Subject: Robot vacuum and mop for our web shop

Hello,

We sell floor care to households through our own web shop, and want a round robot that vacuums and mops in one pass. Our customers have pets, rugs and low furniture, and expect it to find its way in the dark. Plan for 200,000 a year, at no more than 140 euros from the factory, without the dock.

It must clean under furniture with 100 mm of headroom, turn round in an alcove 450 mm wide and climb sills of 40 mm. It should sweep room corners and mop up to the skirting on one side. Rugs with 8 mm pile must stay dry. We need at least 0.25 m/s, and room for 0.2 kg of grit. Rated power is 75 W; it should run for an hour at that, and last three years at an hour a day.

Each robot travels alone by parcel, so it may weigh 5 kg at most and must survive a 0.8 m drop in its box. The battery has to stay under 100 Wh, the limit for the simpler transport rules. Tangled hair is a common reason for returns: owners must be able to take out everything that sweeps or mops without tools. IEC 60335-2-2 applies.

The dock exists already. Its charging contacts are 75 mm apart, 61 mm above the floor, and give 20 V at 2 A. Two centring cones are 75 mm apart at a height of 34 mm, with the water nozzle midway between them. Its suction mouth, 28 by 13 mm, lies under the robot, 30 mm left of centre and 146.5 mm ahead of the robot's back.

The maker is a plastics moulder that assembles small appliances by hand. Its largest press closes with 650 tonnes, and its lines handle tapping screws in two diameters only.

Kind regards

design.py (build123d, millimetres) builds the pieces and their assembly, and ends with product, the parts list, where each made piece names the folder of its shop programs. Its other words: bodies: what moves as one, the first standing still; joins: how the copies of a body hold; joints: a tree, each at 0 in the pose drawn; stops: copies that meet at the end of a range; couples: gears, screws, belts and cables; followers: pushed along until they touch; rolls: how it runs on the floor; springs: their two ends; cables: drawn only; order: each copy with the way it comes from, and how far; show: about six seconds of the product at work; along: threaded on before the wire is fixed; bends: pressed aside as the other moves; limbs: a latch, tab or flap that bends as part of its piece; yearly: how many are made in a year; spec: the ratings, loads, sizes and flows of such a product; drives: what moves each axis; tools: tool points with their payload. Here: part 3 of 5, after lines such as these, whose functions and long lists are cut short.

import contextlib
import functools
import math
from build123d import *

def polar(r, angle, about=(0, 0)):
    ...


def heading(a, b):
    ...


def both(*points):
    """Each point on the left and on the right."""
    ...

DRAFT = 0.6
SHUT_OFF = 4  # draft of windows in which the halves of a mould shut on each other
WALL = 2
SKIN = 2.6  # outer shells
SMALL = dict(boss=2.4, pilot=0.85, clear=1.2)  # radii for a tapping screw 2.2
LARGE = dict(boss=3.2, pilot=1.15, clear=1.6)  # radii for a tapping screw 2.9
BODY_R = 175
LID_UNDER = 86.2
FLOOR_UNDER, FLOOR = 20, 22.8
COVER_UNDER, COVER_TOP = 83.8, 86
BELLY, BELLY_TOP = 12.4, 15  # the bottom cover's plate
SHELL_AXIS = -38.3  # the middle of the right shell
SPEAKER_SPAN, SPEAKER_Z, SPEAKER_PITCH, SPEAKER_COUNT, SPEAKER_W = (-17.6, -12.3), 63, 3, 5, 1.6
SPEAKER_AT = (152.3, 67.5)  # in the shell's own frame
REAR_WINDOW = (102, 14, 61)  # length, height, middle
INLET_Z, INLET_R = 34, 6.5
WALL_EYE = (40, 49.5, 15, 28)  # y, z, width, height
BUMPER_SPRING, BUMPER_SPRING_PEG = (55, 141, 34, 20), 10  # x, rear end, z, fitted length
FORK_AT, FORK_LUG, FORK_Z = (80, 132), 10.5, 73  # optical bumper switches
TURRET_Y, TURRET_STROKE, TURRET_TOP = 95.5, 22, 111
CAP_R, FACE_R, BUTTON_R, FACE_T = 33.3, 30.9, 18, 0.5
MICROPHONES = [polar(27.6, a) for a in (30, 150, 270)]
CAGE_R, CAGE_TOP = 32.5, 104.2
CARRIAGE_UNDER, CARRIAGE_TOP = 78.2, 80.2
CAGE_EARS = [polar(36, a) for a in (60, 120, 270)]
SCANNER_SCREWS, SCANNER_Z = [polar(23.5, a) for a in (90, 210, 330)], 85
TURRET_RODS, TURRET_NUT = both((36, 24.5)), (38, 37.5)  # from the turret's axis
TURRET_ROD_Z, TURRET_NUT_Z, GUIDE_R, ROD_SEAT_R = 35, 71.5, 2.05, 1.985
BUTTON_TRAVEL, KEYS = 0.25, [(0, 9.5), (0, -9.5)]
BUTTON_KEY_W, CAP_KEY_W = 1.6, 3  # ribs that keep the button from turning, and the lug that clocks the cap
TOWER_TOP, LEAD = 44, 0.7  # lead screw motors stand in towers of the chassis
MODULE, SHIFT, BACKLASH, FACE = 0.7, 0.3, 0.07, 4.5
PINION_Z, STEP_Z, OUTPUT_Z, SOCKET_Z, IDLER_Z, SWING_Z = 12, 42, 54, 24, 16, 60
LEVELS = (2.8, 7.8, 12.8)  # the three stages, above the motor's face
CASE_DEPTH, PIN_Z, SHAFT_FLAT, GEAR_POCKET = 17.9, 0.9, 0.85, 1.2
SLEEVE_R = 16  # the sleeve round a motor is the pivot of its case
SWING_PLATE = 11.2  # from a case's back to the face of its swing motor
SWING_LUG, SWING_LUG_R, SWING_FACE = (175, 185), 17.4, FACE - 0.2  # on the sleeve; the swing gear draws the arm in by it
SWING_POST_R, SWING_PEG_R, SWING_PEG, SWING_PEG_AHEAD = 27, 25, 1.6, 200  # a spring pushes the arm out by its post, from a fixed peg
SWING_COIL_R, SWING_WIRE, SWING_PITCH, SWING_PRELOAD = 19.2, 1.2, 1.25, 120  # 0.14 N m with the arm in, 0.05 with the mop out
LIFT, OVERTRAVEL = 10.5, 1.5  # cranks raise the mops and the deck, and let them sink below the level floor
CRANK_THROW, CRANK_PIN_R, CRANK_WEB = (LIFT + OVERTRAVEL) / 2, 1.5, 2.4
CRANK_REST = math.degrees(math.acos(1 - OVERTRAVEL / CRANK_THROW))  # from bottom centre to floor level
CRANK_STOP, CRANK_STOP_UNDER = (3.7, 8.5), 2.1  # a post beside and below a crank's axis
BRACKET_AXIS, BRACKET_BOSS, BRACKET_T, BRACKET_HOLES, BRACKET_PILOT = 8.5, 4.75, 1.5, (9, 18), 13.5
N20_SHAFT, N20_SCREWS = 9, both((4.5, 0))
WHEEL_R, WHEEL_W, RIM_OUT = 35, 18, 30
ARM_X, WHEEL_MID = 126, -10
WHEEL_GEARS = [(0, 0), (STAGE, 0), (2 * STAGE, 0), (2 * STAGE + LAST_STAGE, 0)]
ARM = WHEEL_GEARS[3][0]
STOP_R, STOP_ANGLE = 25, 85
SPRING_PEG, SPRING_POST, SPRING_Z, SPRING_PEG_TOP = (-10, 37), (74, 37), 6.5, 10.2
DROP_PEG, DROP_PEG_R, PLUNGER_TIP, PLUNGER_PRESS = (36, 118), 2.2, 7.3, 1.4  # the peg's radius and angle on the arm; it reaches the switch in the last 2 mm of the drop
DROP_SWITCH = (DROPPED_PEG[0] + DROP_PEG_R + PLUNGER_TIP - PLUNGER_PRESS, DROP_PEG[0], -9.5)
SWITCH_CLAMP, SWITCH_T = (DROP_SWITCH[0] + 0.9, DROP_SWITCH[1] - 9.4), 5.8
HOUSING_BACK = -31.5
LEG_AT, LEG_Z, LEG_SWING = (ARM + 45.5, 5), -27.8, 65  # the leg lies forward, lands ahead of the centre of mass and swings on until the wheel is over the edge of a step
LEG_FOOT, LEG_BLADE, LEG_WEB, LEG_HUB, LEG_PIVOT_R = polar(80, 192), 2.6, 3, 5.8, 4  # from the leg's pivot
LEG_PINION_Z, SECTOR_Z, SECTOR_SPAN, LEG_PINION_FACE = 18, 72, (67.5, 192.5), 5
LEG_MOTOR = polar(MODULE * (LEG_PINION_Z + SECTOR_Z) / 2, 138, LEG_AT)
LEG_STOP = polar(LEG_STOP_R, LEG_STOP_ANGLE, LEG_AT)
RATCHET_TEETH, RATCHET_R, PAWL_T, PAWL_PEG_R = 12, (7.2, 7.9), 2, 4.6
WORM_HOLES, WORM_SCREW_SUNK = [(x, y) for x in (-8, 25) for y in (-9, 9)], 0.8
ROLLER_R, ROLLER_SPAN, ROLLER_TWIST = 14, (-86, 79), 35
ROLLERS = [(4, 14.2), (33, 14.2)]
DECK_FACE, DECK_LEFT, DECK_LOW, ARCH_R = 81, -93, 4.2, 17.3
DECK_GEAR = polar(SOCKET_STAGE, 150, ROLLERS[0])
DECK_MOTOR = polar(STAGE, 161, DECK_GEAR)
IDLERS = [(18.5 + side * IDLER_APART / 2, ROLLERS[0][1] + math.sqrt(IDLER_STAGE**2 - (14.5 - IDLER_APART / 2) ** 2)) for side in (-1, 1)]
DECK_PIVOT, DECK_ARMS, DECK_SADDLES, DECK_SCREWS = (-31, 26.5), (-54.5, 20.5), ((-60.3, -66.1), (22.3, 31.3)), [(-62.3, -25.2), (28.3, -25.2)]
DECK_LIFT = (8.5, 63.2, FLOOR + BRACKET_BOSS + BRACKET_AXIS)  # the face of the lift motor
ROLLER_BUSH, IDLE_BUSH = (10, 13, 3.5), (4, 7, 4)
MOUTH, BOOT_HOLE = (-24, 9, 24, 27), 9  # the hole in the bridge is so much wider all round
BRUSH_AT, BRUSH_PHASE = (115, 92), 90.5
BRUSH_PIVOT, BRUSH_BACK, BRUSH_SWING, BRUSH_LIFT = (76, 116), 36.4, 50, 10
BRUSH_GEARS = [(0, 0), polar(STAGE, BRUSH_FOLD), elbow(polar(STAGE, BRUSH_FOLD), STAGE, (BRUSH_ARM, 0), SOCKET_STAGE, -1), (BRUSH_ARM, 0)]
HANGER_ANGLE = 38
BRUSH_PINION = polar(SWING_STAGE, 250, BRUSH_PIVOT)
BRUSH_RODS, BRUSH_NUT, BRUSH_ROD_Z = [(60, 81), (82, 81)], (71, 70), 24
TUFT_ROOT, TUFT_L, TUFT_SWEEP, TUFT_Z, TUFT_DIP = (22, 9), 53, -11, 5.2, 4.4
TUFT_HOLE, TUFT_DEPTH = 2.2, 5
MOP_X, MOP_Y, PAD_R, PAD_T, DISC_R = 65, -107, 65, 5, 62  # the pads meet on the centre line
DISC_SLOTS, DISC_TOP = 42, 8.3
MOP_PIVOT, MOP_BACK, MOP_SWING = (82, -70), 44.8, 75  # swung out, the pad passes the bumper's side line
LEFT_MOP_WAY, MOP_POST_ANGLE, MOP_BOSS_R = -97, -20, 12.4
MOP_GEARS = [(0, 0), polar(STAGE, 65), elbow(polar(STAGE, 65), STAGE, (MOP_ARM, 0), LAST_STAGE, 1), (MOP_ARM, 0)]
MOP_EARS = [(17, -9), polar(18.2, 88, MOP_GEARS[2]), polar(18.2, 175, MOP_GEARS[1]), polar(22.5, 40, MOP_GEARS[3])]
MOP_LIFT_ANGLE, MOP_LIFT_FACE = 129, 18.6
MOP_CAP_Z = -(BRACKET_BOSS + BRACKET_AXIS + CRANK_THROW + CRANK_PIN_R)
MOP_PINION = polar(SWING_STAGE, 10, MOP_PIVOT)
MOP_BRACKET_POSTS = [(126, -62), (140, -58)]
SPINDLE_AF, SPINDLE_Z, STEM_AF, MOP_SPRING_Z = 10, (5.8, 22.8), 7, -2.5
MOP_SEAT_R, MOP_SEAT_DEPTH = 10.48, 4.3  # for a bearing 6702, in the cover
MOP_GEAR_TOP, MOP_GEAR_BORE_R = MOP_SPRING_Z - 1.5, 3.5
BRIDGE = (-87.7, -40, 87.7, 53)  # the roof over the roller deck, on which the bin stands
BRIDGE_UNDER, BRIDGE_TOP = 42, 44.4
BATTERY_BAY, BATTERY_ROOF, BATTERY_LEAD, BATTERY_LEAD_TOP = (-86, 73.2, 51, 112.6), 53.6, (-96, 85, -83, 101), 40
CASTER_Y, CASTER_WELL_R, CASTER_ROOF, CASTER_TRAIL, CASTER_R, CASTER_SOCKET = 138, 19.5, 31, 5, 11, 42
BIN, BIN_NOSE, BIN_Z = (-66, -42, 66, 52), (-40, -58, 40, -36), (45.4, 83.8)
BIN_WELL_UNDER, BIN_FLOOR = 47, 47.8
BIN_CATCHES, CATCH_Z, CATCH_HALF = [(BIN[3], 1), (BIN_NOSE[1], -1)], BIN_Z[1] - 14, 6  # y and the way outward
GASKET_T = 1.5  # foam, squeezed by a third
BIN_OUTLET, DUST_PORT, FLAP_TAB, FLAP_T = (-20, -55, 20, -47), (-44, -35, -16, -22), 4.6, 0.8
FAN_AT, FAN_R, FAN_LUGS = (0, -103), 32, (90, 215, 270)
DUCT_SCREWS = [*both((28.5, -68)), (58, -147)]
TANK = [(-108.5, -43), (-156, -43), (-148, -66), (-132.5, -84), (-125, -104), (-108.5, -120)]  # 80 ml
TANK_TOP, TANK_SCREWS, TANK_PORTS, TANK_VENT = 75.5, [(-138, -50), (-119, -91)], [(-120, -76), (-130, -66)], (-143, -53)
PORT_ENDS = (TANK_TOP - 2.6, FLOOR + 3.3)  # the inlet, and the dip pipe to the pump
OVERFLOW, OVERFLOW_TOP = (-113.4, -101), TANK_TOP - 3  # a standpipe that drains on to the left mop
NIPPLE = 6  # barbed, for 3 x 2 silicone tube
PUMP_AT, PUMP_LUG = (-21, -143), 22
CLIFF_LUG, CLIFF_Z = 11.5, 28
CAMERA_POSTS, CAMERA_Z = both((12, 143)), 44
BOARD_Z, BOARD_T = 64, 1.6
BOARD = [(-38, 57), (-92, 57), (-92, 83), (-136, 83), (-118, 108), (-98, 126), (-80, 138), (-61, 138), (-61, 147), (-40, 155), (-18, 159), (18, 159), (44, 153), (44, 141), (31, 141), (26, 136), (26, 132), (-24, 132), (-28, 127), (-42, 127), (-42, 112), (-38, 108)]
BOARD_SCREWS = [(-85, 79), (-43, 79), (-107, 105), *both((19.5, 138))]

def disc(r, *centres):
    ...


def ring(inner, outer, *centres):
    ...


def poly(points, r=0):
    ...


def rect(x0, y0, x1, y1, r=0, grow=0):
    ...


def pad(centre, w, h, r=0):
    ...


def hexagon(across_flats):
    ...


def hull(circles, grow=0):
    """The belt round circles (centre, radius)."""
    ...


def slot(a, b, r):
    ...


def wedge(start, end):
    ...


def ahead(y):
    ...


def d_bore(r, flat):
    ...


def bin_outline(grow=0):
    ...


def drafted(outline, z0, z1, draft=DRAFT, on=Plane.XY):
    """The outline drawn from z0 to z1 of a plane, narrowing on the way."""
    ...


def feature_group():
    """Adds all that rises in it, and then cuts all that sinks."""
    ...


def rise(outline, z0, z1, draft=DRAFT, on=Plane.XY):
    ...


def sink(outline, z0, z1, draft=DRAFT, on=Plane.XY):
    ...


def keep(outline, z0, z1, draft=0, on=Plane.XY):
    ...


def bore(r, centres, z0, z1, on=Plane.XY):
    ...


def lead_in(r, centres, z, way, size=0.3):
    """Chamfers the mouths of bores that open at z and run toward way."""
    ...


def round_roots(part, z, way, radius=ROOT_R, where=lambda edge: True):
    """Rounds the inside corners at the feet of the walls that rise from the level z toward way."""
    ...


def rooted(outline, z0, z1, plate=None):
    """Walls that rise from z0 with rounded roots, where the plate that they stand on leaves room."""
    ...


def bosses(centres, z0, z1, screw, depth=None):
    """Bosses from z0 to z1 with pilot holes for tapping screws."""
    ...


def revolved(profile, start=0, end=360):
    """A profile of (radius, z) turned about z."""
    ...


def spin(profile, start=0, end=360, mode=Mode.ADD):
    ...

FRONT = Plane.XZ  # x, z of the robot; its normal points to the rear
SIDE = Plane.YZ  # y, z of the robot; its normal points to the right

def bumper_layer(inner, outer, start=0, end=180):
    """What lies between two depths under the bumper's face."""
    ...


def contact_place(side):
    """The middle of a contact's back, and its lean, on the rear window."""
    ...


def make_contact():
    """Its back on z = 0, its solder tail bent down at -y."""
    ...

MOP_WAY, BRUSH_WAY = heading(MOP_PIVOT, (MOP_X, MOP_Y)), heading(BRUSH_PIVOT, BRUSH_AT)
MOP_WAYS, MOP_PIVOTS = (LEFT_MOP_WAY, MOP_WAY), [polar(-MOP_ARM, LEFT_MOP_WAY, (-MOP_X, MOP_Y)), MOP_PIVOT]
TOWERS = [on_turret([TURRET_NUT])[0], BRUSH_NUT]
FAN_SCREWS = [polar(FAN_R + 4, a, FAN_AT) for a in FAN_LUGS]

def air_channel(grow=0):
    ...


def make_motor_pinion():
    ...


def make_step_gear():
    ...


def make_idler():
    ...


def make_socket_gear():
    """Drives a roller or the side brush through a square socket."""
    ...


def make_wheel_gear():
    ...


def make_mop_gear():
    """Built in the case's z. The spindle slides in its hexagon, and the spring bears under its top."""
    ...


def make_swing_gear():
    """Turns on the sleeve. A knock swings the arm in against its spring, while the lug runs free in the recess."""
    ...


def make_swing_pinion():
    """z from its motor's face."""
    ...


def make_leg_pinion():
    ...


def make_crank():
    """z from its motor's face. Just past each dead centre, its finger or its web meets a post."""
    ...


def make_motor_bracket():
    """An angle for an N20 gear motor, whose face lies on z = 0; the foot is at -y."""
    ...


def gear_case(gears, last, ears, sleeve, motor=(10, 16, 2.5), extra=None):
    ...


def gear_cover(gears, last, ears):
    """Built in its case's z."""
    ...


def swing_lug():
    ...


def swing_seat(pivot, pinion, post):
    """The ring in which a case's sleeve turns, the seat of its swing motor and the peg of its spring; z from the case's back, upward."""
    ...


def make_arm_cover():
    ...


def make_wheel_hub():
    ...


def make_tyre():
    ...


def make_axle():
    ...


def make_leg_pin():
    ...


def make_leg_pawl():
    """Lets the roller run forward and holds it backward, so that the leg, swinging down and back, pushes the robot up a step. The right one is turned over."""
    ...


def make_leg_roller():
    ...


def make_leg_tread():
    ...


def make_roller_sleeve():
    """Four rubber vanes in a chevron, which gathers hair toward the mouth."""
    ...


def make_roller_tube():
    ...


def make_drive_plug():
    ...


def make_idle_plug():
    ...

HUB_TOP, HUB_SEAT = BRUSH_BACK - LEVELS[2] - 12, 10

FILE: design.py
def brush_hub_moulding():
    """On the floor's z."""
    low, high = TUFT_Z - 2.2, TUFT_Z + 2.2
    with BuildPart() as hub:
        spin([(0, low), (10, low), (9.9, high), (7.5, HUB_TOP - 0.1), (0, HUB_TOP - 0.1)])
        with PolarLocations(0, 3):
            rise(hull([((8.4, 3), 1.6), (polar(-6, TUFT_SWEEP, TUFT_ROOT), 2.2)]) + slot(*[polar(r, TUFT_SWEEP, TUFT_ROOT) for r in (-6, -2.2)], 2.2), low, high)
        sink(ring(4.4, 7.4), low, 8.8, 5)
        rise(disc(4.6), HUB_TOP - 1, HUB_TOP, 0)
        rise(pad((0, 0), 5.1, 5.1), HUB_TOP, HUB_TOP + 6.8)
        bore(SMALL["clear"], [(0, 0)], 0, 20)
        sink(disc(2.5), low, HUB_SEAT)
    return hub.part


def tuft_places():
    return [Rot(0, 0, 120 * k) * Location((*TUFT_ROOT, TUFT_Z), (0, 0, TUFT_SWEEP)) for k in range(3)]


def make_brush_hub():
    with BuildPart() as hub:
        add(brush_hub_moulding())
        with Locations(*tuft_places()):
            bore(TUFT_HOLE / 2, [(0, 0)], -TUFT_DEPTH, 1, SIDE)
    return hub.part


def make_tuft():
    """A bundle of bristles along +x that fans out and dips to the floor."""
    bundles = 9
    with BuildPart() as tuft:
        rise(disc(TUFT_HOLE / 2 + 0.04), -TUFT_DEPTH, 1, 0, SIDE)
        rise(rect(1, -1.3, 10, 1.3), -1.2, 1.2, 0)
        for k in range(bundles):
            spread = (k - (bundles - 1) / 2) / (bundles - 1)
            stations = [(9, 1.9 * spread, 0, 0.5, 1.6), (19, 4.9 * spread, 0.6 - TUFT_DIP, 0.85, 1.2), (TUFT_L, 17 * spread, -TUFT_DIP, 1.75, 0.8)]
            add(Solid.make_loft([(SIDE.offset(x) * pad((y, z), w, h - 0.06 * abs(k - bundles // 2))).faces()[0].outer_wire() for x, y, z, w, h in stations], ruled=True))
    return tuft.part


# ================================================================ mops
MOP_BRACKET_SCREWS = [polar(MOP_LIFT_FACE + d, MOP_LIFT_ANGLE, MOP_GEARS[3]) for d in BRACKET_HOLES]


def make_mop_case():
    out = MOP_GEARS[3]
    with BuildPart() as case:
        with feature_group():
            gear_case(MOP_GEARS, OUTPUT_Z, MOP_EARS, SWING_PLATE, extra=disc(SWING_LUG_R) & wedge(*SWING_LUG))
            swing_lug()
            bosses([polar(SWING_POST_R, MOP_POST_ANGLE)], 0, WALL + 0.4 - SWING_PLATE, LARGE)
            rise(disc(9.4, out), WALL, 4.5, 0)
            rise(disc(9.3, out), 0, MOP_GEAR_TOP - 1.3)  # its roof takes the spring's push on the gear
            sink(disc(7.65, out), 4.5, MOP_GEAR_TOP - 0.1)
            bore(3.6, [out], MOP_GEAR_TOP - 1.3, 0)
            lead_in(7.65, [out], 4.5, -1)
            bosses(MOP_BRACKET_SCREWS, 0, -BRACKET_BOSS, SMALL, 5.6)
        for z, way in ((WALL, 1), (0, -1)):
            round_roots(case, z, way, where=lambda edge: edge.is_closed and edge.distance_to((*out, z)) < 10)
        web, (near, far) = MOP_LIFT_FACE - N20_SHAFT, CRANK_STOP
        rise(Pos(*out) * Rot(0, 0, MOP_LIFT_ANGLE) * rect(web, near, web + CRANK_WEB, far), 0, CRANK_STOP_UNDER - BRACKET_BOSS - BRACKET_AXIS)  # stops the crank
    return case.part


def make_mop_cover():
    out, top = MOP_GEARS[3], CASE_DEPTH + WALL
    with BuildPart() as cover, feature_group():
        gear_cover(MOP_GEARS, OUTPUT_Z, MOP_EARS)
        rise(disc(MOP_BOSS_R, out), top, top + 3.7)
        bore(MOP_SEAT_R, [out], CASE_DEPTH, CASE_DEPTH + MOP_SEAT_DEPTH)
        lead_in(MOP_SEAT_R, [out], CASE_DEPTH, 1)
        bore(9.6, [out], CASE_DEPTH, 30)
        rise(ring(1.4, 3), top, top + 4.4, 0)  # lower pivot
    return cover.part


def make_spindle():
    """In the case's z, raised."""
    top, low = SPINDLE_Z
    with BuildPart() as spindle:
        rise(hexagon(SPINDLE_AF + 0.2), low, top)
        rise(disc(3.3), top, MOP_CAP_Z)
        sink(hexagon(STEM_AF + 0.3), low, low - 11)
        sink(hexagon(STEM_AF + 1.2), low, low - 0.6, 38)
        bore(3.04, [(0, 0)], low - 10, low - 14)
        sink(disc(LARGE["pilot"] + 0.05), MOP_CAP_Z, MOP_CAP_Z + 9)
        sink(disc(1.7), low - 14, MOP_CAP_Z + 10.5)
    return spindle.part


def make_spindle_cap():
    with BuildPart() as cap:  # the lift crank bears under it
        spin([(LARGE["clear"], 0), (8.8, 0), (9.2, 0.4), (9.2, 2.2), (LARGE["clear"], 2.2)])
    return cap.part


STEM_TOP = MOP_BACK - SPINDLE_Z[1] + 11 - LIFT


def make_mop_disc():
    """z from the pad's underside."""
    with BuildPart() as plate:
        spin([(0, DISC_TOP), (DISC_R - 11.1, DISC_TOP), (DISC_R - 10.8, DISC_TOP - 0.3), (DISC_R - 7.6, DISC_TOP - 0.3), (DISC_R - 1.6, 7.5), (DISC_R, 6.6), (DISC_R, PAD_T), (DISC_R - 8, PAD_T), (DISC_R - 10, 6.2), (16.2, 6.2), (16, 1.5), (14.4, 1.5), (14.2, 6.2), (0, 6.2)])
        round_roots(plate, 6.2, -1, where=lambda edge: edge.radius < DISC_R / 2)
        with PolarLocations(0, 12):
            rise(rect(15.5, -0.8, DISC_R - 7, 0.8), 6.3, PAD_T, 0)
        with PolarLocations(0, DISC_SLOTS):  # slanted pockets round the rim
            sink(poly([(DISC_R - 6.4, -1.5), (DISC_R - 2.6, -4.4), (DISC_R - 2.6, 1.7), (DISC_R - 6.4, 4.2)]), PAD_T + 1.2, 10, 0)
        with PolarLocations(0, DISC_SLOTS):  # water passes to the pad
            bore(0.7, [(DISC_R - 4.5, 0)], 0, 10)
        rise(hexagon(STEM_AF + 0.1), DISC_TOP, STEM_TOP)
        bore(2.54, [(0, 0)], STEM_TOP, STEM_TOP - 3)
        sink(disc(2), 6.2, STEM_TOP - 4.6)
    return plate.part


PAD_LOOPS = 90


def make_mop_pad():
    with BuildPart() as cloth:
        with BuildSketch():
            with BuildLine():
                for k in range(PAD_LOOPS):
                    ThreePointArc(*[polar(r, 360 * (k + f) / PAD_LOOPS) for r, f in ((PAD_R - 1, 0), (PAD_R, 0.5), (PAD_R - 1, 1))])
            make_face()
            Circle(16.2, mode=Mode.SUBTRACT)
        extrude(amount=PAD_T)
    return cloth.part

def make_swing_bracket():
    """z from the mop case's back, upward."""
    under, (near, far) = SWING_PLATE - WALL, MOP_BRACKET_POSTS
    with BuildPart() as bracket, feature_group():
        rise(disc(SLEEVE_R + 2.4, MOP_PIVOT) + slot(MOP_PIVOT, MOP_PINION, 9) + hull([(MOP_PINION, 8.9), (near, 6)]) + slot(near, far, 5.5), under, SWING_PLATE, 0)
        swing_seat(MOP_PIVOT, MOP_PINION, MOP_WAY - MOP_POST_ANGLE)
        bore(LARGE["clear"], MOP_BRACKET_POSTS, under, SWING_PLATE)
    return bracket.part


# ================================================================ turret, about its own axis, raised
def make_carriage():
    with BuildPart() as carriage, feature_group():
        outline = disc(CAGE_R) + hull([((20, 10), 12), (TURRET_RODS[1], 4.5), (TURRET_NUT, 5.6)]) + hull([((-20, 10), 10), (TURRET_RODS[0], 4.5)])
        for x, y in CAGE_EARS:
            outline += slot((x, y), (x * 0.8, y * 0.8), 3.2)
        (left, y), right = TURRET_RODS
        foot = 45.05 + TURRET_STROKE
        outline += rect(left - 1, -2, -left + 1, y + 1.2, 2)
        rise(outline, CARRIAGE_UNDER, CARRIAGE_TOP, 0)
        rise(disc(4.2, *TURRET_RODS), CARRIAGE_UNDER, foot)
        rise(disc(4.2, *TURRET_RODS), CARRIAGE_TOP, COVER_UNDER - 0.05)
        rooted(slot((left, y), right, 1.1) + slot(right, TURRET_NUT, 1.1), CARRIAGE_UNDER, TURRET_NUT_Z, outline)  # a beam and two rails take a hand's push on the cap
        for x in (left + 0.3, -left - 0.3):
            rise(slot((x, y), (x, 0.5), 1.2), CARRIAGE_TOP, COVER_UNDER - 0.5)
        bore(GUIDE_R, [right], 60, 90)
        lead_in(GUIDE_R, [right], foot, 1)
        sink(slot((left - 0.4, y), (left + 0.4, y), GUIDE_R + 0.05), foot, 90, -DRAFT)  # the second guide is a slot
        rise(disc(5.4, TURRET_NUT), CARRIAGE_UNDER, TURRET_NUT_Z)
        bore(3.48, [TURRET_NUT], TURRET_NUT_Z, TURRET_NUT_Z + 6)
        sink(disc(2.6, TURRET_NUT), CARRIAGE_TOP, TURRET_NUT_Z)
        bosses(SCANNER_SCREWS, CARRIAGE_TOP, SCANNER_Z, SMALL, 5.8)
        rise(disc(SMALL["boss"], *CAGE_EARS), CARRIAGE_UNDER, CARRIAGE_UNDER - 3.6)
        bore(SMALL["pilot"], CAGE_EARS, 70, 90)
        sink(slot((-4, -26.5), (4, -26.5), 2.4), 70, 90, 0)  # leads of the scanner and the buttons
    return carriage.part


def make_cage():
    """Black, and clear to the scanner's infrared."""
    foot = CAGE_R - 1.6
    with BuildPart() as cage:
        rise(disc(CAGE_R), CARRIAGE_TOP, CAGE_TOP)
        for x, y in CAGE_EARS:
            rise(slot((x, y), (x * 0.8, y * 0.8), 3.2), CARRIAGE_TOP, CARRIAGE_TOP + 1.6, 0)
        sink(disc(foot), CARRIAGE_TOP, CAGE_TOP - 1.6)
        round_roots(cage, CAGE_TOP - 1.6, -1, 0.8)
        bore(SMALL["clear"], CAGE_EARS, 70, 90)
        sink(slot((-4, -27.5), (4, -27.5), 1.6), CAGE_TOP, CAGE_TOP - 2, 0)
        sink(pad((0, CAGE_R), CAP_KEY_W + 0.2, 5), CAGE_TOP, CAGE_TOP - 0.9, 0)
    return cage.part


CAP_DECK = TURRET_TOP - FACE_T


def make_cap():
    """Opal: it spreads the lamps' light to the ring."""
    with BuildPart() as cap:
        spin([(CAP_R - 0.9, CAGE_TOP - 1), (CAP_R, CAGE_TOP - 1), (CAP_R - 0.08, TURRET_TOP - 2), (FACE_R, TURRET_TOP - 2), (FACE_R, CAP_DECK), (BUTTON_R + 0.25, CAP_DECK), (BUTTON_R + 0.25, CAP_DECK - 1.8), (FACE_R - 1.6, CAP_DECK - 1.8), (FACE_R - 1.5, CAP_DECK - 3.1), (CAP_R - 2, CAP_DECK - 3.1), (CAP_R - 1.9, CAGE_TOP), (CAP_R - 1, CAGE_TOP)])
        rise(rect(-CAP_KEY_W / 2, CAGE_R - 2.2, CAP_KEY_W / 2, CAP_R - 0.5), CAP_DECK - 3, CAGE_TOP - 0.7)
        for side in (-1, 1):
            rise(pad((side * (BUTTON_R + 1.8), 0), 3, BUTTON_KEY_W), CAP_DECK - 1.8, CAP_DECK - 3.8, 0)
        bore(0.6, MICROPHONES, 100, 120)
    return cap.part


def make_light_ring():
    with BuildPart() as light:
        spin([(FACE_R + 0.05, TURRET_TOP - 2), (CAP_R - 0.05, TURRET_TOP - 2), (CAP_R - 0.1, TURRET_TOP - 0.7), (CAP_R - 0.8, TURRET_TOP), (FACE_R + 0.05, TURRET_TOP)])
    return light.part


def make_cap_face():
    with BuildPart() as face:
        rise(ring(BUTTON_R + 0.25, FACE_R - 0.05), 0, FACE_T, 0)
        bore(0.65, MICROPHONES, 0, FACE_T)
    return face.part


def make_button_face():
    with BuildPart() as face:
        rise(disc(BUTTON_R), 0, FACE_T, 0)
    return face.part


KEY_TOP, BUTTON_PLAY = CAGE_TOP + 2.6, 0.25
BUTTON_FLANGE = CAP_DECK - 1.8 - BUTTON_PLAY


def make_button():
    """It rests on both keys; its skirt lands on the board only after they have switched."""
    flange, skirt = BUTTON_FLANGE, CAGE_TOP + 1.3 + BUTTON_TRAVEL
    with BuildPart() as button:
        spin([(0, CAP_DECK), (BUTTON_R, CAP_DECK), (BUTTON_R, flange), (BUTTON_R + 1.6, flange), (BUTTON_R + 1.6, flange - 1.2), (BUTTON_R, flange - 1.2), (BUTTON_R - 0.1, skirt), (BUTTON_R - 1.4, skirt), (BUTTON_R - 1.6, CAP_DECK - 1.6), (0, CAP_DECK - 1.6)])
        rise(disc(1.1, *KEYS), CAP_DECK - 1.6, KEY_TOP, 0)
        for side in (-1, 1):  # the cap's ribs run in these notches
            sink(pad((side * (BUTTON_R + 1.6), 0), 3, BUTTON_KEY_W + 0.3), flange, flange - 1.2, 0)
    return button.part


# ================================================================ air and water
FILTER, FILTER_BAND, FILTER_GAP = (-35.1, -45, 35.1, -35), 2.5, 1.7  # the foam band round the cartridge, and the room left for it


def make_bin():
    (low, top), floor = BIN_Z, BIN_FLOOR
    with BuildPart() as box:
        rise(bin_outline(), low, floor, 0)
        rise(bin_outline() - bin_outline(-2.6), floor, top)
        rise(rect(*MOUTH, 4, 2.2), floor, floor + 21)  # the inlet stands above the dirt
        round_roots(box, floor, 1, 1.2)
        sink(rect(-37, FILTER[1], 37, FILTER[3]), floor, floor + 1.2, 0)  # the filter's foam seats on a flat floor
        with feature_group():
            sink(rect(*MOUTH, 2, 0.2), floor + 21, low)
            for side in (-1, 1):  # filter guides
                rise(poly([(side * x, y) for x, y in ((36.6, -44), (39.3, -44), (39.3, -32.2), (33, -32.2), (33, -34.8), (36.6, -34.8))]), floor, top)
                rise(rect(side * 33, FILTER[1] - 2.7, side * 39, FILTER[1] - 0.1), floor, top)
            for y, way in BIN_CATCHES:
                rise(poly([(y + way * out, CATCH_Z + z) for out, z in ((-1, 0), (0.6, 0), (0.6, 0.8), (-1, 4))]), -CATCH_HALF, CATCH_HALF, 0, SIDE)
            sink(rect(*BIN_OUTLET, 2), low, floor + 1.2, 0)
            sink(rect(*DUST_PORT, 2, -2), low, floor, 0)
    return box.part


BIN_LID_TOP = LID_UNDER - 0.05  # the robot's lid holds the bin down on its gaskets


def at_catches(section):
    """A section of (outward, z) at both catches, between flanks that widen toward the lid."""
    flanks = drafted(rect(0.6 - CATCH_HALF, -100, CATCH_HALF - 0.6, 100), CATCH_Z - 3, BIN_LID_TOP, -SHUT_OFF)[0]
    return [drafted(poly([(y + way * out, z) for out, z in section]), -10, 10, 0, SIDE)[0] & flanks for y, way in BIN_CATCHES]


def catch_windows():
    return at_catches([(-0.15, CATCH_Z - 0.1), (1, CATCH_Z - 0.1), (1, BIN_LID_TOP), (-1.3, BIN_LID_TOP)])


def make_bin_lid():
    top = BIN_Z[1]
    with BuildPart() as lid:
        rise(bin_outline(), top, BIN_LID_TOP, 0)
        rise(bin_outline(-2.35) - bin_outline(-3.6), top, top - 3)
        for x in (-22, 22):  # finger pockets
            rise(pad((x, -6), 19, 27, 7), top, top - 9, 5)
            sink(pad((x, -6), 15.8, 23.8, 5.4), BIN_LID_TOP, top - 7.2, 5)
        within_lip = bin_outline(-3).faces()[0]
        round_roots(lid, top, -1, where=lambda edge: within_lip.is_inside(edge @ 0.5 - Vector(0, 0, top)))
        round_roots(lid, top - 7.2, 1)
        sink(rect(-43, FILTER[1] - 3.2, 43, FILTER[3] + 3.3), top, top - 3, -DRAFT)
        for y, _ in BIN_CATCHES:
            rise(pad((0, y), 2 * CATCH_HALF + 6, 5, 1), top, BIN_LID_TOP, 0)
        add(catch_windows(), mode=Mode.SUBTRACT)
        add(at_catches([(1, top), (0.8, CATCH_Z - 0.1), (-0.1, CATCH_Z - 0.1), (1.1, CATCH_Z - 2.6), (2.2, CATCH_Z - 2.6), (2.5, top)]))
    return lid.part


def flap_outline(grow=0):
    x0, y0, x1, y1 = DUST_PORT
    return rect(x0, y0, x1, y1 + FLAP_TAB, 2.2 + grow, grow - 0.6)


def make_dust_flap():
    with BuildPart() as flap:  # glued along its front edge; the fan draws it shut, and the dock draws it down into the port
        rise(flap_outline(), 0, FLAP_T, 0)
    return flap.part


def make_port_gasket():
    with BuildPart() as gasket:
        rise(flap_outline(4.2) - flap_outline(1.2), 0, GASKET_T, 0)
    return gasket.part


def make_duct_gasket():
    with BuildPart() as gasket:
        rise(air_channel(2.5) - ahead(BRIDGE[1] - 2.6) - air_channel(-1), 0, GASKET_T, 0)
    return gasket.part


def make_outlet_gasket():
    with BuildPart() as gasket:
        rise(rect(*BIN_OUTLET, 3, 3) - rect(*BIN_OUTLET, 1.5), 0, GASKET_T, 0)
    return gasket.part


def make_fan_gasket():
    with BuildPart() as gasket:
        rise(ring(17, 27), 0, GASKET_T, 0)
    return gasket.part


EXHAUST = [(20, -110), (33, -113), (48, -136), (82, -136), (82, -146), (51, -160.5), (20, -139)]
FAN_LUG_Z = BRIDGE_TOP + 7


def make_duct_cover():
    under = BRIDGE_TOP - 2.2
    with BuildPart() as cover, feature_group():
        plate = rect(-26, FAN_AT[1], 26, BRIDGE[1] - 2.6) + disc(29, FAN_AT) + poly(EXHAUST) + slot(*DUCT_SCREWS[:2], 4)
        for at in FAN_SCREWS[1:]:
            plate += slot(FAN_AT, at, 4)
        rise(plate, under, BRIDGE_TOP, 0)
        for line in ([(31.8, -114.2), (47.2, -137.2), (80.5, -137.2)], [(31, -143), (51.5, -158.5)]):  # walls that lead the exhaust to the slots
            for a, b in zip(line, line[1:]):
                rooted(slot(a, b, 1.1), BRIDGE_TOP, COVER_UNDER - 4, plate)
        bosses(FAN_SCREWS, BRIDGE_TOP, FAN_LUG_Z, LARGE, 8.2)
        sink(rect(*BIN_OUTLET, 2), under, BRIDGE_TOP, 0)
        bore(17, [FAN_AT], under, BRIDGE_TOP)
        bore(LARGE["clear"], DUCT_SCREWS, under, BRIDGE_TOP)
    return cover.part


def tank_outline(grow=0):
    with BuildSketch() as outline:
        add(poly(TANK, 4))
        if grow:
            offset(amount=grow)
    return outline.sketch


def make_tank():
    inside = tank_outline(-2.4) - slot(OVERFLOW, (TANK[0][0], OVERFLOW[1]), 4.2)
    with BuildSketch() as water:  # rounded where the standpipe meets the wall
        add(inside)
        fillet(water.vertices().sort_by_distance((TANK[0][0], OVERFLOW[1], 0))[:2], 1.2)
    with BuildPart() as tank:
        rise(tank_outline(), FLOOR, FLOOR + 1.8, 0)
        rise(tank_outline() - water.sketch, FLOOR + 1.8, TANK_TOP)
        round_roots(tank, FLOOR + 1.8, 1)
        add(drafted(tank_outline(-2.4), FLOOR + 1.8, TANK_TOP, -DRAFT)[0] & drafted(tank_outline(), OVERFLOW_TOP, TANK_TOP, 0)[0], mode=Mode.SUBTRACT)
        rise(disc(2.9, *TANK_SCREWS), FLOOR + 1.8, FLOOR + 7.6)
        bore(SMALL["pilot"], TANK_SCREWS, FLOOR, FLOOR + 6)
        sink(disc(2.33, OVERFLOW), FLOOR, OVERFLOW_TOP)
    return tank.part


def make_tank_lid():
    with BuildPart() as lid:
        rise(tank_outline(), TANK_TOP, TANK_TOP + 1.8, 0)
        rise(tank_outline(-2) - tank_outline(-3.3), TANK_TOP, TANK_TOP - 2)
        for port, end in zip(TANK_PORTS, PORT_ENDS):
            rise(disc(4, port), TANK_TOP, end)
            sink(disc(2.33, port), TANK_TOP + 1.8, end)
        bore(1, [TANK_VENT], TANK_TOP, TANK_TOP + 1.8)
    return lid.part


def make_main_board():
    with BuildPart() as board:
        rise(poly(BOARD, 1), 0, BOARD_T, 0)
        bore(1.6, BOARD_SCREWS, 0, BOARD_T)
    return board.part


BUTTON_BOARD_R, BUTTON_BOARD_NOTCH = 29, (-6, -30, 6, -25.5)


def make_button_board():
    with BuildPart() as board:
        rise(disc(BUTTON_BOARD_R) - rect(*BUTTON_BOARD_NOTCH), 0, 1, 0)
    return board.part


def coil(outer, wire, length):
    with BuildPart() as spring:
        rise(ring(outer / 2 - wire, outer / 2), 0, length, 0)
    return spring.part


WHEEL_SPRING_L = math.dist(SPRING_PEG, SPRING_POST) - 2 * SMALL["boss"] - 0.1
SPRINGS = {"wheel": (7, 0.8, WHEEL_SPRING_L), "mop": (9.2, 0.6, SPINDLE_Z[0] - MOP_SPRING_Z), "bumper": (6, 0.45, BUMPER_SPRING[3])}  # outside, wire, fitted length


def make_wheel_spring():
    return coil(*SPRINGS["wheel"])


def make_mop_spring():
    return coil(*SPRINGS["mop"])


def make_bumper_spring():
    return coil(*SPRINGS["bumper"])


def leg_root(post_r, post):
    """How far from a post the spring's leg leaves the coil, in degrees."""
    return math.degrees(math.acos((SWING_COIL_R + SWING_WIRE / 2 + post) / post_r))


SWING_ROOTS = (SWING_PEG_AHEAD - leg_root(SWING_PEG_R, SWING_PEG), leg_root(SWING_POST_R, LARGE["boss"] + 0.05))  # the fixed leg, then the arm's
SWING_WRAP, SWING_LEG = 720 + SWING_ROOTS[0] - SWING_ROOTS[1], 16.5
SWING_LEG_Z = [SWING_PLATE - WALL - 0.8 - SWING_PITCH * wrap / 360 for wrap in (0, SWING_WRAP)]
SWING_TIPS = [(*polar(SWING_LEG, root + turn, polar(SWING_COIL_R, root)), z) for root, turn, z in zip(SWING_ROOTS, (90, -90), SWING_LEG_Z)]


def make_swing_spring():
    """About the arm's pivot, z from the case's back; the arm's post is on +x."""
    r = SWING_WIRE / 2
    with BuildPart() as spring:
        rise(ring(SWING_COIL_R - r, SWING_COIL_R + r), SWING_LEG_Z[1] - r, SWING_LEG_Z[0] + r, 0)
        for root, tip in zip(SWING_ROOTS, SWING_TIPS):
            rise(disc(r - 0.01), 0, SWING_LEG, 0, Plane(tip, z_dir=Vector(*polar(SWING_COIL_R, root), tip[2]) - Vector(tip)))
    return spring.part


# ================================================================ bought parts
@functools.cache
def make_tapping(d, length):
    head, high = {2.2: (2.1, 1.83), 2.9: (2.75, 2.41)}[d]
    with BuildPart() as screw:
        spin([(0, -length), (0.1 * d, -length), (d / 2, 0.8 * d - length), (d / 2, 0), (head, 0), (head, 0.55 * high), (0.66 * head, high), (0, high)])
        sink(pad((0, 0), head, 0.2 * d) + pad((0, 0), 0.2 * d, head), high, 0.45 * high, 0)
    return screw.part


def make_machine_screw(d, length, head, high):
    with BuildPart() as screw:
        spin([(0, -length), (0.38 * d, -length), (d / 2, 0.12 * d - length), (d / 2, 0), (head / 2, 0), (head / 2, 0.42 * high), (0.3 * head, high), (0, high)])
    return screw.part


def make_o_ring(inner, cord):
    with BuildPart() as seal:
        Torus((inner + cord) / 2, cord / 2)
    return seal.part


def make_pin(d, length):
    with BuildPart() as pin:
        spin([(0, 0), (0.4 * d, 0), (d / 2, d / 10), (d / 2, length - d / 10), (0.4 * d, length), (0, length)])
    return pin.part


def make_ring(inner, outer, length, z=0):
    with BuildPart() as part:
        rise(ring(inner / 2, outer / 2) if inner else disc(outer / 2), z, z + length, 0)
    return part.part


def make_can_motor(d, length, boss, apart, thread, encoder=False):
    """Its face on z = 0, its screws along y."""
    with BuildPart() as motor:
        spin([(1.2, 2), (boss / 2, 2), (boss / 2, 0), (d / 2 - 0.9, 0), (d / 2, -0.9), (d / 2, 5.5 - length), (d / 2 - 0.5, 5.5 - length), (d / 2 - 0.5, -length), (4, -length), (4, -length - 1.5), (1.2, -length - 1.5)])
        bore(thread / 2, [(0, -apart / 2), (0, apart / 2)], 0, -3.5)
        bore(d / 2 - 4.2, [(0, 0)], -3.5, 2 - length)  # between the magnets
        rise(pad((-0.33 * d, 0), 0.4, 2.8) + pad((0.33 * d, 0), 0.4, 2.8), -length, -length - 3, 0)  # terminals
        if encoder:
            rise(ring(1.2, 10), -length - 1.5, -length - 2.5, 0)  # board with two Hall sensors
    return motor.part


def make_can_rotor(d, length, out, encoder=False):
    """Shaft, commutator and armature."""
    r = d / 2 - 4.6
    with BuildPart() as shaft:
        spin([(0, -length), (1.15, -length), (1.15, 2.5 - length), (3, 2.5 - length), (3, 6 - length), (r, 7 - length), (r, -5), (1.15, -4), (1.15, out - 0.2), (0.95, out), (0, out)])
        sink(rect(-2, SHAFT_FLAT, 2, 2), out - FACE - 0.9, out, 0)
        if encoder:
            rise(disc(1.15), -length, -length - 3.2, 0)
            rise(disc(6), -length - 3.2, -length - 4.7, 0)  # magnet disc of eight poles
    return shaft.part


def make_n20(encoder=False):
    with BuildPart() as motor:
        rise(pad((0, 0), 12, 10), 0, -9, 0)
        sink(pad((0, 0), 13, 6) + pad((0, 0), 8, 11) - disc(4.4), -1.6, -8, 0)  # open gears
        rise(disc(6) & pad((0, 0), 13, 10), -9, -24, 0)
        rise(disc(2), 0, 0.8, 0)
        rise(disc(2.5), -24, -25, 0)
        rise(pad((-4, 0), 0.4, 1.8) + pad((4, 0), 0.4, 1.8), -24, -26, 0)  # terminals
        if encoder:
            rise(pad((0, 0), 12, 10, 1), -24.4, -25.2, 0)  # board with a Hall sensor
            rise(disc(3.3), -25.2, -26.7, 0)  # magnet disc
        bore(1.53, [(0, 0)], -4.6, 1)
        bore(0.8, N20_SCREWS, -2, 0)
    return motor.part


def make_n20_shaft():
    with BuildPart() as shaft:
        rise(disc(1.5), -4.5, 1, 0)
        rise(d_bore(1.5, 1), 1, N20_SHAFT, 0)
    return shaft.part


def make_lead_screw():
    with BuildPart() as screw:
        spin([(0, -4.5), (1.5, -4.5), (1.5, 1), (2, 1), (2, 36.6), (1.6, 37), (0, 37)])
    return screw.part


def make_worm_motor():
    """Its face on z = 0, the motor toward +x."""
    with BuildPart() as motor:
        rise(rect(-14.5, -16, 31.5, 16, 3), 0, -25, 0)
        rise(disc(5), 0, 0.8, 0)
        rise(disc(12.2, (0, -12.5)), 31.5, 62.5, 0, SIDE)
        rise(disc(4.9, (0, -12.5)), 62.5, 64.9, 0, SIDE)
        rise(disc(11.5, (0, -12.5)), 64.9, 66.5, 0, SIDE)  # board with two Hall sensors
        rise(disc(6, (0, -12.5)), 66.5, 69, 0, SIDE)  # magnet disc
        bore(3.05, [(0, 0)], -24, 1)
        bore(1.5, WORM_HOLES, -6, 0)
    return motor.part


def make_worm_shaft():
    with BuildPart() as shaft:
        rise(disc(3), -23.9, 2.6, 0)
        rise(d_bore(3, 2.5), 2.6, 9, 0)
    return shaft.part


def make_microswitch():
    """On its broad side, between its two holes, the plunger toward +x."""
    with BuildPart() as switch:
        rise(rect(-1.5, -6.4, 5, 6.4, 0.4), 0, SWITCH_T, 0)
        bore(1, [(0, -3.25), (0, 3.25)], 0, 6)
        bore(0.85, [(0, 2.9)], 0, 6, SIDE)
        for y in (-5.08, 0, 5.08):
            rise(pad((-3.25, y), 3.5, 0.5), 2.3, 3.5, 0)
    return switch.part


def make_plunger():
    with BuildPart() as plunger:  # it has 2 mm of travel, and switches at 0.7
        rise(disc(0.8, (0, 2.9)), 2, PLUNGER_TIP, 0, SIDE)
    return plunger.part


def make_scanner_base():
    with BuildPart() as base:
        rise(disc(19), CARRIAGE_TOP + 0.5, 89, 0)
        for at in SCANNER_SCREWS:
            rise(slot((0, 0), at, 3.2), SCANNER_Z, SCANNER_Z + 1.5, 0)
        bore(SMALL["clear"], SCANNER_SCREWS, 80, 90)
        bore(6.05, [(0, 0)], 83, 90)
    return base.part


def make_scanner_head():
    with BuildPart() as head:
        spin([(0, 83.05), (6, 83.05), (6, 89.3), (19, 89.3), (19, 100.5), (17.5, 102), (0, 102)])
        bore(3.6, [(-5.5, 95.5), (5.5, 95.5)], -20, -15.5, FRONT)  # laser and receiver
    return head.part


def make_key_switch():
    with BuildPart() as switch:
        rise(pad((0, 0), 5.2, 5.2, 0.4), 0, 1.1, 0)
        bore(1.25, [(0, 0)], 0.2, 2)
    return switch.part


def make_key():
    return make_ring(0, 2.4, KEY_TOP - CAGE_TOP - 1.2 - BUTTON_TRAVEL, 0.2 + BUTTON_TRAVEL)


def make_fan():
    """Inlet below, outlet toward +x."""
    with BuildPart() as fan:
        rise(disc(FAN_R) + rect(0, -FAN_R, 29.5, -13), 0, 22, 0)
        spin([(0, 22), (19, 22), (18, 30), (0, 30)])  # motor and its driver
        for a in FAN_LUGS:
            rise(slot((0, 0), polar(FAN_R + 4, a), 3.4), FAN_LUG_Z - BIN_Z[0], FAN_LUG_Z - BIN_Z[0] + 2, 0)
        sink(disc(FAN_R - 2) + rect(0, 2 - FAN_R, 31, -15), 2, 20, 0)
        bore(14, [(0, 0)], 0, 2)
        bore(1.55, [(0, 0)], 20, 28)
        bore(LARGE["clear"], [polar(FAN_R + 4, a) for a in FAN_LUGS], 0, 12)
    return fan.part


def make_impeller():
    with BuildPart() as impeller:
        spin([(0, 9), (4, 12), (9, 17), (24, 17), (24, 18.5), (1.5, 18.5), (1.5, 27.95), (0, 27.95)])
        with PolarLocations(0, 9):
            rise(poly([(10, 0), (22, 8), (21.5, 8.9), (9.5, 0.9)]), 17, 5, 0)
    return impeller.part


def make_filter():
    x0, y0, x1, y1 = FILTER
    low, high = BIN_FLOOR + FILTER_GAP, BIN_Z[1] - FILTER_GAP
    with BuildPart() as cartridge:
        rise(rect(*FILTER), low, high, 0)
        for k in range(13):  # pleats
            x = 5 * (k - 6)
            sink(poly([(x - 2, y1 + 0.1), (x + 2, y1 + 0.1), (x, y0 + 1.5)]), low + 2, high - 2, 0)
    return cartridge.part


def make_filter_band():
    x0, y0, x1, y1 = FILTER
    edge = (x0, BIN_FLOOR + FILTER_GAP, x1, BIN_Z[1] - FILTER_GAP)
    with BuildPart() as band:
        rise(rect(*edge, 0, FILTER_BAND) - rect(*edge), -y1 + 1, -y0 - 2, 0, FRONT)
    return band.part


def make_battery():
    x0, y0, x1, y1 = BATTERY_BAY
    with BuildPart() as pack:
        rise(rect(y0 + 0.45, BELLY_TOP, y1 - 0.45, BATTERY_ROOF - 0.1, 8), x0 + 0.5, x1 - 0.5, 0, SIDE)
        fillet(pack.faces().filter_by(SIDE).edges(), 1)
        sink(pad(BATTERY_SOCKET[1:], 12, 8), x0, BATTERY_SOCKET[0], 0, SIDE)  # for a JST VH plug
    return pack.part


PUMP_BARBS, ELBOW_BARB, VALVE_BARB = [Pos(x, 0, 40) for x in (-15, -10, -5)], Location((3.5, 0, 3), (0, 90, 0)), Pos(0, 0, 9)


def nipple(place):
    """A barbed spigot along the place's z."""
    add(revolved([(0.7, 0), (1.1, 0), (1.1, NIPPLE - 2.5), (1.45, NIPPLE - 2.5), (1, NIPPLE), (0.7, NIPPLE)]).moved(place))


def make_pump():
    with BuildPart() as pump:
        rise(rect(-18, -9, -2, 9, 3), FLOOR + 0.3, 40, 0)
        rise(disc(7.8, (0, 31.5)), -2, 18, 0, SIDE)
        rise(pad((-3, 37), 0.4, 1.8) + pad((3, 37), 0.4, 1.8), 18, 19.8, 0, SIDE)  # terminals
        rise(slot((-PUMP_LUG, 0), (PUMP_LUG, 0), 2.8), CLIFF_Z, CLIFF_Z + 1.6, 0)
        bore(SMALL["clear"], both((PUMP_LUG, 0)), 20, 40)
        for place in PUMP_BARBS:  # inlet and two outlets
            nipple(place)
    return pump.part


def make_hose_elbow():
    with BuildPart() as fitting:
        rise(disc(2.25), -4.4, 0, 0)
        rise(disc(3), 0, 5.5, 0)
        rise(disc(1.6, (0, 3)), 0, 3.5, 0, SIDE)
        nipple(ELBOW_BARB)
        bore(0.9, [(0, 0)], -5, 3.9)
        bore(0.7, [(0, 3)], 0, 10, SIDE)
    return fitting.part


def make_inlet_valve():
    with BuildPart() as valve:
        spin([(0.7, 0), (2.22, 0), (2.22, 6), (3.4, 6), (3.4, 9), (0.7, 9)])
        nipple(VALVE_BARB)
    return valve.part


SOCKET_DEPTH, WALL_SOCKET, BATTERY_SOCKET = 2, (164.4, WALL_EYE[0] + 2, 50), (BATTERY_BAY[0] + 6.5, 93, 34)


def sensor_socket(centre):
    """For a JST SH plug of four pins."""
    return pad(centre, 5.2, 2.6)


def make_cliff_sensor():
    with BuildPart() as sensor:
        rise(pad((0, 0), 14, 8, 1), FLOOR_UNDER - 0.5, CLIFF_Z + 4, 0)
        rise(slot((0, 0), (CLIFF_LUG, 0), 2.8), CLIFF_Z, CLIFF_Z + 1.6, 0)
        bore(SMALL["clear"], [(CLIFF_LUG, 0)], 20, 40)
        bore(2.2, both((3.2, 0)), 19, 21)
        sink(sensor_socket((0, 0)), CLIFF_Z + 4, CLIFF_Z + 4 - SOCKET_DEPTH, 0)
    return sensor.part


def make_bumper_switch():
    with BuildPart() as switch:
        rise(pad((0, 0), 11, 6), 0, 7.8, 0)
        rise(slot((0, 0), (FORK_LUG, 0), 2.6), 0, 1.6, 0)
        sink(pad((0, 0), 3, 7), 2.5, 8, 0)
        bore(SMALL["clear"], [(FORK_LUG, 0)], 0, 2)
    return switch.part


def make_camera():
    with BuildPart() as block:
        rise(rect(-30, 148, 30, 159, 1.5), CAMERA_Z, CAMERA_Z + 17, 0)
        for x, y in CAMERA_POSTS:
            rise(slot((x, y), (x, y + 7), 3.6), CAMERA_Z, CAMERA_Z + 2, 0)
        bore(LARGE["clear"], CAMERA_POSTS, 40, 50)
        rise(disc(4.5, *both((7, CAMERA_Z + 10))) + disc(2.8, *both((17, CAMERA_Z + 10), (25, CAMERA_Z + 10))), -158, -161, 0, FRONT)  # cameras, lamps and line lasers
    return block.part


def make_wall_sensor():
    y, z, width, height = WALL_EYE
    with BuildPart() as sensor:
        add(bumper_layer(SKIN + 4.4, SKIN + 1.45, 0, 30))
        keep(pad((y, z), width - 2, height - 4, 2), 150, 180, 0, SIDE)
        sink(sensor_socket(WALL_SOCKET[1:]), 150, WALL_SOCKET[0], 0, SIDE)
    return sensor.part


def make_dock_sensor():
    """Built with its middle on +x: two receivers either side of a baffle, and a diode that talks to the dock."""
    face, z = BODY_R - SKIN - 0.25, REAR_WINDOW[2]
    with BuildPart() as sensor:
        spin([(face - 5, z - 4.5), (face, z - 4.5), (face, z + 4.5), (face - 5, z + 4.5)], -5.5, 5.5)
        bore(2.6, both((6, z)), face - 2, face + 1, SIDE)
        bore(1.5, [(0, z)], face - 2, face + 1, SIDE)
    return sensor.part


def make_speaker():
    with BuildPart() as speaker:
        spin([(8.4, 0), (10, 0), (10, -0.8), (7.3, -2.2), (5, -2.2), (5, -4), (0, -4), (0, -1.4), (4, -1.4)])
    return speaker.part


# ================================================================ places
UP, DOWN, RIGHT, LEFT, FORE, AFT = (0, 0, 1), (0, 0, -1), (1, 0, 0), (-1, 0, 0), (0, 1, 0), (0, -1, 0)
SIDES, CENTRE = ("left", "right"), (0, 0)


def at(point=CENTRE, z=0, turn=0):
    return Location((*point, z), (0, 0, turn))


def under(point=CENTRE, z=0, turn=0):
    """The same place, upside down."""
    return at(point, z, turn) * Rot(180, 0, 0)


def facing(origin, z, y=UP):
    return Location(Plane(origin, x_dir=Vector(y).cross(Vector(z)), z_dir=z))


def spot(place):
    return [round(v, 3) for v in place.position]


def way(place, sign=1):
    return [round(sign * v, 5) for v in place.z_axis.direction]


def meshed(centre, count, other, other_count, other_phase):
    """The turn at which a gear's teeth stand in the gaps of another's."""
    toward = heading(centre, other)
    return toward + (180 - (other_phase - toward - 180) * other_count) % 360 / count


def train_places(case, gears, last, phase):
    """The rotor, both step gears and the output gear of a case, on the motor's face."""
    phases = [phase]
    for k, count in ((2, last), (1, STEP_Z), (0, STEP_Z)):
        phases.insert(0, meshed(gears[k], PINION_Z, gears[k + 1], count, phases[0]))
    return [case * at(centre, 0, turn) for centre, turn in zip(gears, phases)]


WHEEL_CASES = [facing((-ARM_X, ARM, WHEEL_R), LEFT), facing((ARM_X, ARM, WHEEL_R), RIGHT, DOWN)]
MOP_CASES = [under(pivot, MOP_BACK, turn) for pivot, turn in zip(MOP_PIVOTS, MOP_WAYS)]
BRUSH_CASE = under(BRUSH_PIVOT, BRUSH_BACK, BRUSH_WAY)
DECK_CASE = facing((DECK_FACE, 0, 0), RIGHT)
TURRET, RIGHT_SHELL, REAR = at((0, TURRET_Y)), at(turn=SHELL_AXIS), at(turn=-90)


def on_wheels(point, z=0, turn=0):
    """A place in the left wheel unit and its twin in the right one."""
    return [case * at((point[0], sign * point[1]), z, sign * turn) for case, sign in zip(WHEEL_CASES, (1, -1))]


def on_each_wheel(points, z):
    return [on_wheels(point, z)[k] for k in (0, 1) for point in points]


CASES = [(case, WHEEL_GEARS, OUTPUT_Z, 0) for case in WHEEL_CASES] + [(case, MOP_GEARS, OUTPUT_Z, 0) for case in MOP_CASES] + [(BRUSH_CASE, BRUSH_GEARS, SOCKET_Z, BRUSH_WAY - BRUSH_PHASE)]
TRAINS = [train_places(*case) for case in CASES]
MOTORS = [case * at(turn=heading(*gears[:2])) for case, gears, _, _ in CASES] + [DECK_CASE * at(DECK_MOTOR, 0, heading(DECK_MOTOR, DECK_GEAR))]
AXLES, MOPS, BRUSH = [train[3] for train in TRAINS[:2]], [train[3] for train in TRAINS[2:4]], at(BRUSH_AT, 0, BRUSH_PHASE)
MOP_DISCS = [at(centre, LIFT, turn) for centre, turn in zip(both((MOP_X, MOP_Y)), MOP_WAYS)]

DECK_GEAR_PHASE = meshed(DECK_GEAR, PINION_Z, ROLLERS[0], SOCKET_Z, 0)
IDLER_PHASES = [meshed(IDLERS[0], IDLER_Z, ROLLERS[0], SOCKET_Z, 0)]
IDLER_PHASES += [meshed(IDLERS[1], IDLER_Z, IDLERS[0], IDLER_Z, IDLER_PHASES[0])]
ROLLER_PLACES = [facing((0, 0, 0), RIGHT) * at(centre, 0, turn) for centre, turn in zip(ROLLERS, (0, meshed(ROLLERS[1], SOCKET_Z, IDLERS[1], IDLER_Z, IDLER_PHASES[1])))]
IDLER_PLACES = [DECK_CASE * at(centre, LEVELS[0], turn) for centre, turn in zip(IDLERS, IDLER_PHASES)]
DECK_ROTOR = DECK_CASE * at(DECK_MOTOR, 0, meshed(DECK_MOTOR, PINION_Z, DECK_GEAR, STEP_Z, DECK_GEAR_PHASE))
DECK_STEP = DECK_CASE * under(DECK_GEAR, LEVELS[1] + FACE, DECK_GEAR_PHASE)

TUBE_END = ROLLER_SPAN[0] + 1.7

SWINGS = [(MOP_PIVOT, MOP_PINION, MOP_BACK, MOP_WAY), (BRUSH_PIVOT, BRUSH_PINION, BRUSH_BACK, BRUSH_WAY)]
SWING_MOTORS = [under(pinion, back + SWING_PLATE, heading(pivot, pinion) + 90) for pivot, pinion, back, _ in SWINGS]
SWING_SHAFTS = [under(pinion, back + SWING_PLATE, meshed(pinion, PINION_Z, pivot, SWING_Z, turn)) for pivot, pinion, back, turn in SWINGS]
SWING_SPRINGS = [at(pivot, back, turn - post) for (pivot, _, back, turn), post in zip(SWINGS, (MOP_POST_ANGLE, HANGER_ANGLE))]
LIFT_MOTORS = [mop * facing((*polar(MOP_LIFT_FACE, MOP_LIFT_ANGLE), -BRACKET_BOSS - BRACKET_AXIS), (*polar(-1, MOP_LIFT_ANGLE), 0), DOWN) for mop in MOPS] + [facing(DECK_LIFT, LEFT)]
CRANKS = [motor * at(turn=turn) for motor, turn in zip(LIFT_MOTORS, (90, 90, -90 - CRANK_REST))]
SCREW_MOTORS = [at(tower, TOWER_TOP - 1.5) for tower in TOWERS]
LEAD_NUTS = [at(TOWERS[0], TURRET_NUT_Z), at(BRUSH_NUT, BRUSH_BACK + SWING_PLATE - WALL + 1.4)]

LEG_MOTORS, DROP_SWITCHES = on_wheels(LEG_MOTOR, HOUSING_BACK, 180), on_wheels(DROP_SWITCH[:2], DROP_SWITCH[2], 180)
LEG_SHAFTS = on_wheels(LEG_MOTOR, HOUSING_BACK, meshed(LEG_MOTOR, LEG_PINION_Z, LEG_AT, SECTOR_Z, 0))
LEG_TIP = (LEG_AT[0] + LEG_FOOT[0], LEG_AT[1] + LEG_FOOT[1])
LEGS, LEG_ROLLERS = on_wheels(LEG_AT, LEG_Z), on_wheels(LEG_TIP, LEG_Z + LEG_BLADE + 0.3, 1)
PAWLS = [place * side for place, side in zip(on_wheels(LEG_TIP, LEG_Z + LEG_BLADE), (at(), under(z=PAWL_T)))]
SMALL_WASHERS = [*on_wheels(SPRING_PEG, SPRING_PEG_TOP), *on_wheels(SPRING_POST, SPRING_PEG_TOP), *on_wheels(SWITCH_CLAMP, DROP_SWITCH[2] + SWITCH_T)]
ARM_STOP = polar(STOP_R, STOP_ANGLE)
WASHERS = [*on_wheels(ARM_STOP, WALL + 0.2), BRUSH_CASE * under(polar(SWING_POST_R, HANGER_ANGLE), -SWING_PLATE - 0.2), *[under(p, DECK_PIVOT[1] - 2.6) for p in DECK_SCREWS]]
LEG_WASHERS = [*on_wheels(LEG_AT, LEG_Z + LEG_HUB + 0.1), *on_wheels(LEG_STOP, LEG_Z + LEG_WEB + 0.1)]
WHEEL_SPRINGS = [place * Rot(0, 90, 0) for place in on_wheels((SPRING_PEG[0] + SMALL["boss"] + 0.05, SPRING_PEG[1]), SPRING_Z)]
BUMPER_SPRINGS = [facing((x, y, BUMPER_SPRING[2]), FORE) for x, y in both(BUMPER_SPRING[:2])]
CASTER_AXLE = facing((0, CASTER_Y - CASTER_TRAIL, CASTER_R), RIGHT)
BUMPER_SWITCHES = [at(point, FORK_Z, turn) for point, turn in zip(both(FORK_AT), (0, 180))]
CONTACTS = [REAR * contact_place(side) * facing((0, 0, 0), RIGHT) for side in (-1, 1)]
SPEAKER = RIGHT_SHELL * facing((*SPEAKER_AT, SPEAKER_Z), RIGHT)
INLET = facing((0, 5 - BODY_R, INLET_Z), FORE)
ELBOWS = [at(port, TANK_TOP + 1.8, -20) for port in TANK_PORTS]


if __name__ == "__main__":
    short, small, small_long = make_tapping(2.2, 6.5), make_tapping(2.2, 9.5), make_tapping(2.2, 13)
    short_large, large, large_long = make_tapping(2.9, 6.5), make_tapping(2.9, 9.5), make_tapping(2.9, 13)
    m16, m2, m25, m3 = make_machine_screw(1.6, 3, 3.2, 1.3), make_machine_screw(2, 4, 4, 1.6), make_machine_screw(2.5, 5, 5, 2.1), make_machine_screw(3, 6, 5.7, 1.65)
    magnet, washer, bush, roller_bush, idle_bush = make_ring(0, 6, 3), make_ring(4.3, 12, 1), make_ring(6, 10, 4), make_ring(*ROLLER_BUSH), make_ring(*IDLE_BUSH)
    stem_magnet, small_washer = make_ring(0, 5, 3), make_ring(3.2, 9, 0.8)
    gear_pin, deck_pin, turret_rod, brush_rod = make_pin(2, 20), make_pin(2, 14), make_pin(4, 50), make_pin(4, 36)
    wheel_motor, wheel_rotor = make_can_motor(27.7, 32.6, 10, 16, 2.5, True), make_can_rotor(27.7, 32.6, 7.6, True)
    mop_motor, mop_rotor = make_can_motor(27.7, 32.6, 10, 16, 2.5), make_can_rotor(27.7, 32.6, 7.6)
    n20, n20_with_encoder, n20_shaft, lead_screw, lead_nut = make_n20(), make_n20(True), make_n20_shaft(), make_lead_screw(), make_ring(4, 7, 6)
    worm_motor, worm_shaft, microswitch, plunger = make_worm_motor(), make_worm_shaft(), make_microswitch(), make_plunger()
    cliff_sensor, bumper_switch, hose_elbow, key_switch, key = make_cliff_sensor(), make_bumper_switch(), make_hose_elbow(), make_key_switch(), make_key()
    inner_ring, outer_ring = make_ring(15, 17.2, 4), make_ring(17.3, 21, 4)
    motor_pinion, step_gear, idler, socket_gear, wheel_gear, mop_gear = make_motor_pinion(), make_step_gear(), make_idler(), make_socket_gear(), make_wheel_gear(), make_mop_gear()
    swing_gear, swing_pinion, crank, motor_bracket, contact = make_swing_gear(), make_swing_pinion(), make_crank(), make_motor_bracket(), make_contact()
    arm_cover, wheel_hub, tyre, axle = make_arm_cover(), make_wheel_hub(), make_tyre(), make_axle()
    leg_pinion, leg_pin, leg_pawl, leg_roller, leg_tread = make_leg_pinion(), make_leg_pin(), make_leg_pawl(), make_leg_roller(), make_leg_tread()
    roller_sleeve, roller_tube, drive_plug, idle_plug = make_roller_sleeve(), make_roller_tube(), make_drive_plug(), make_idle_plug()
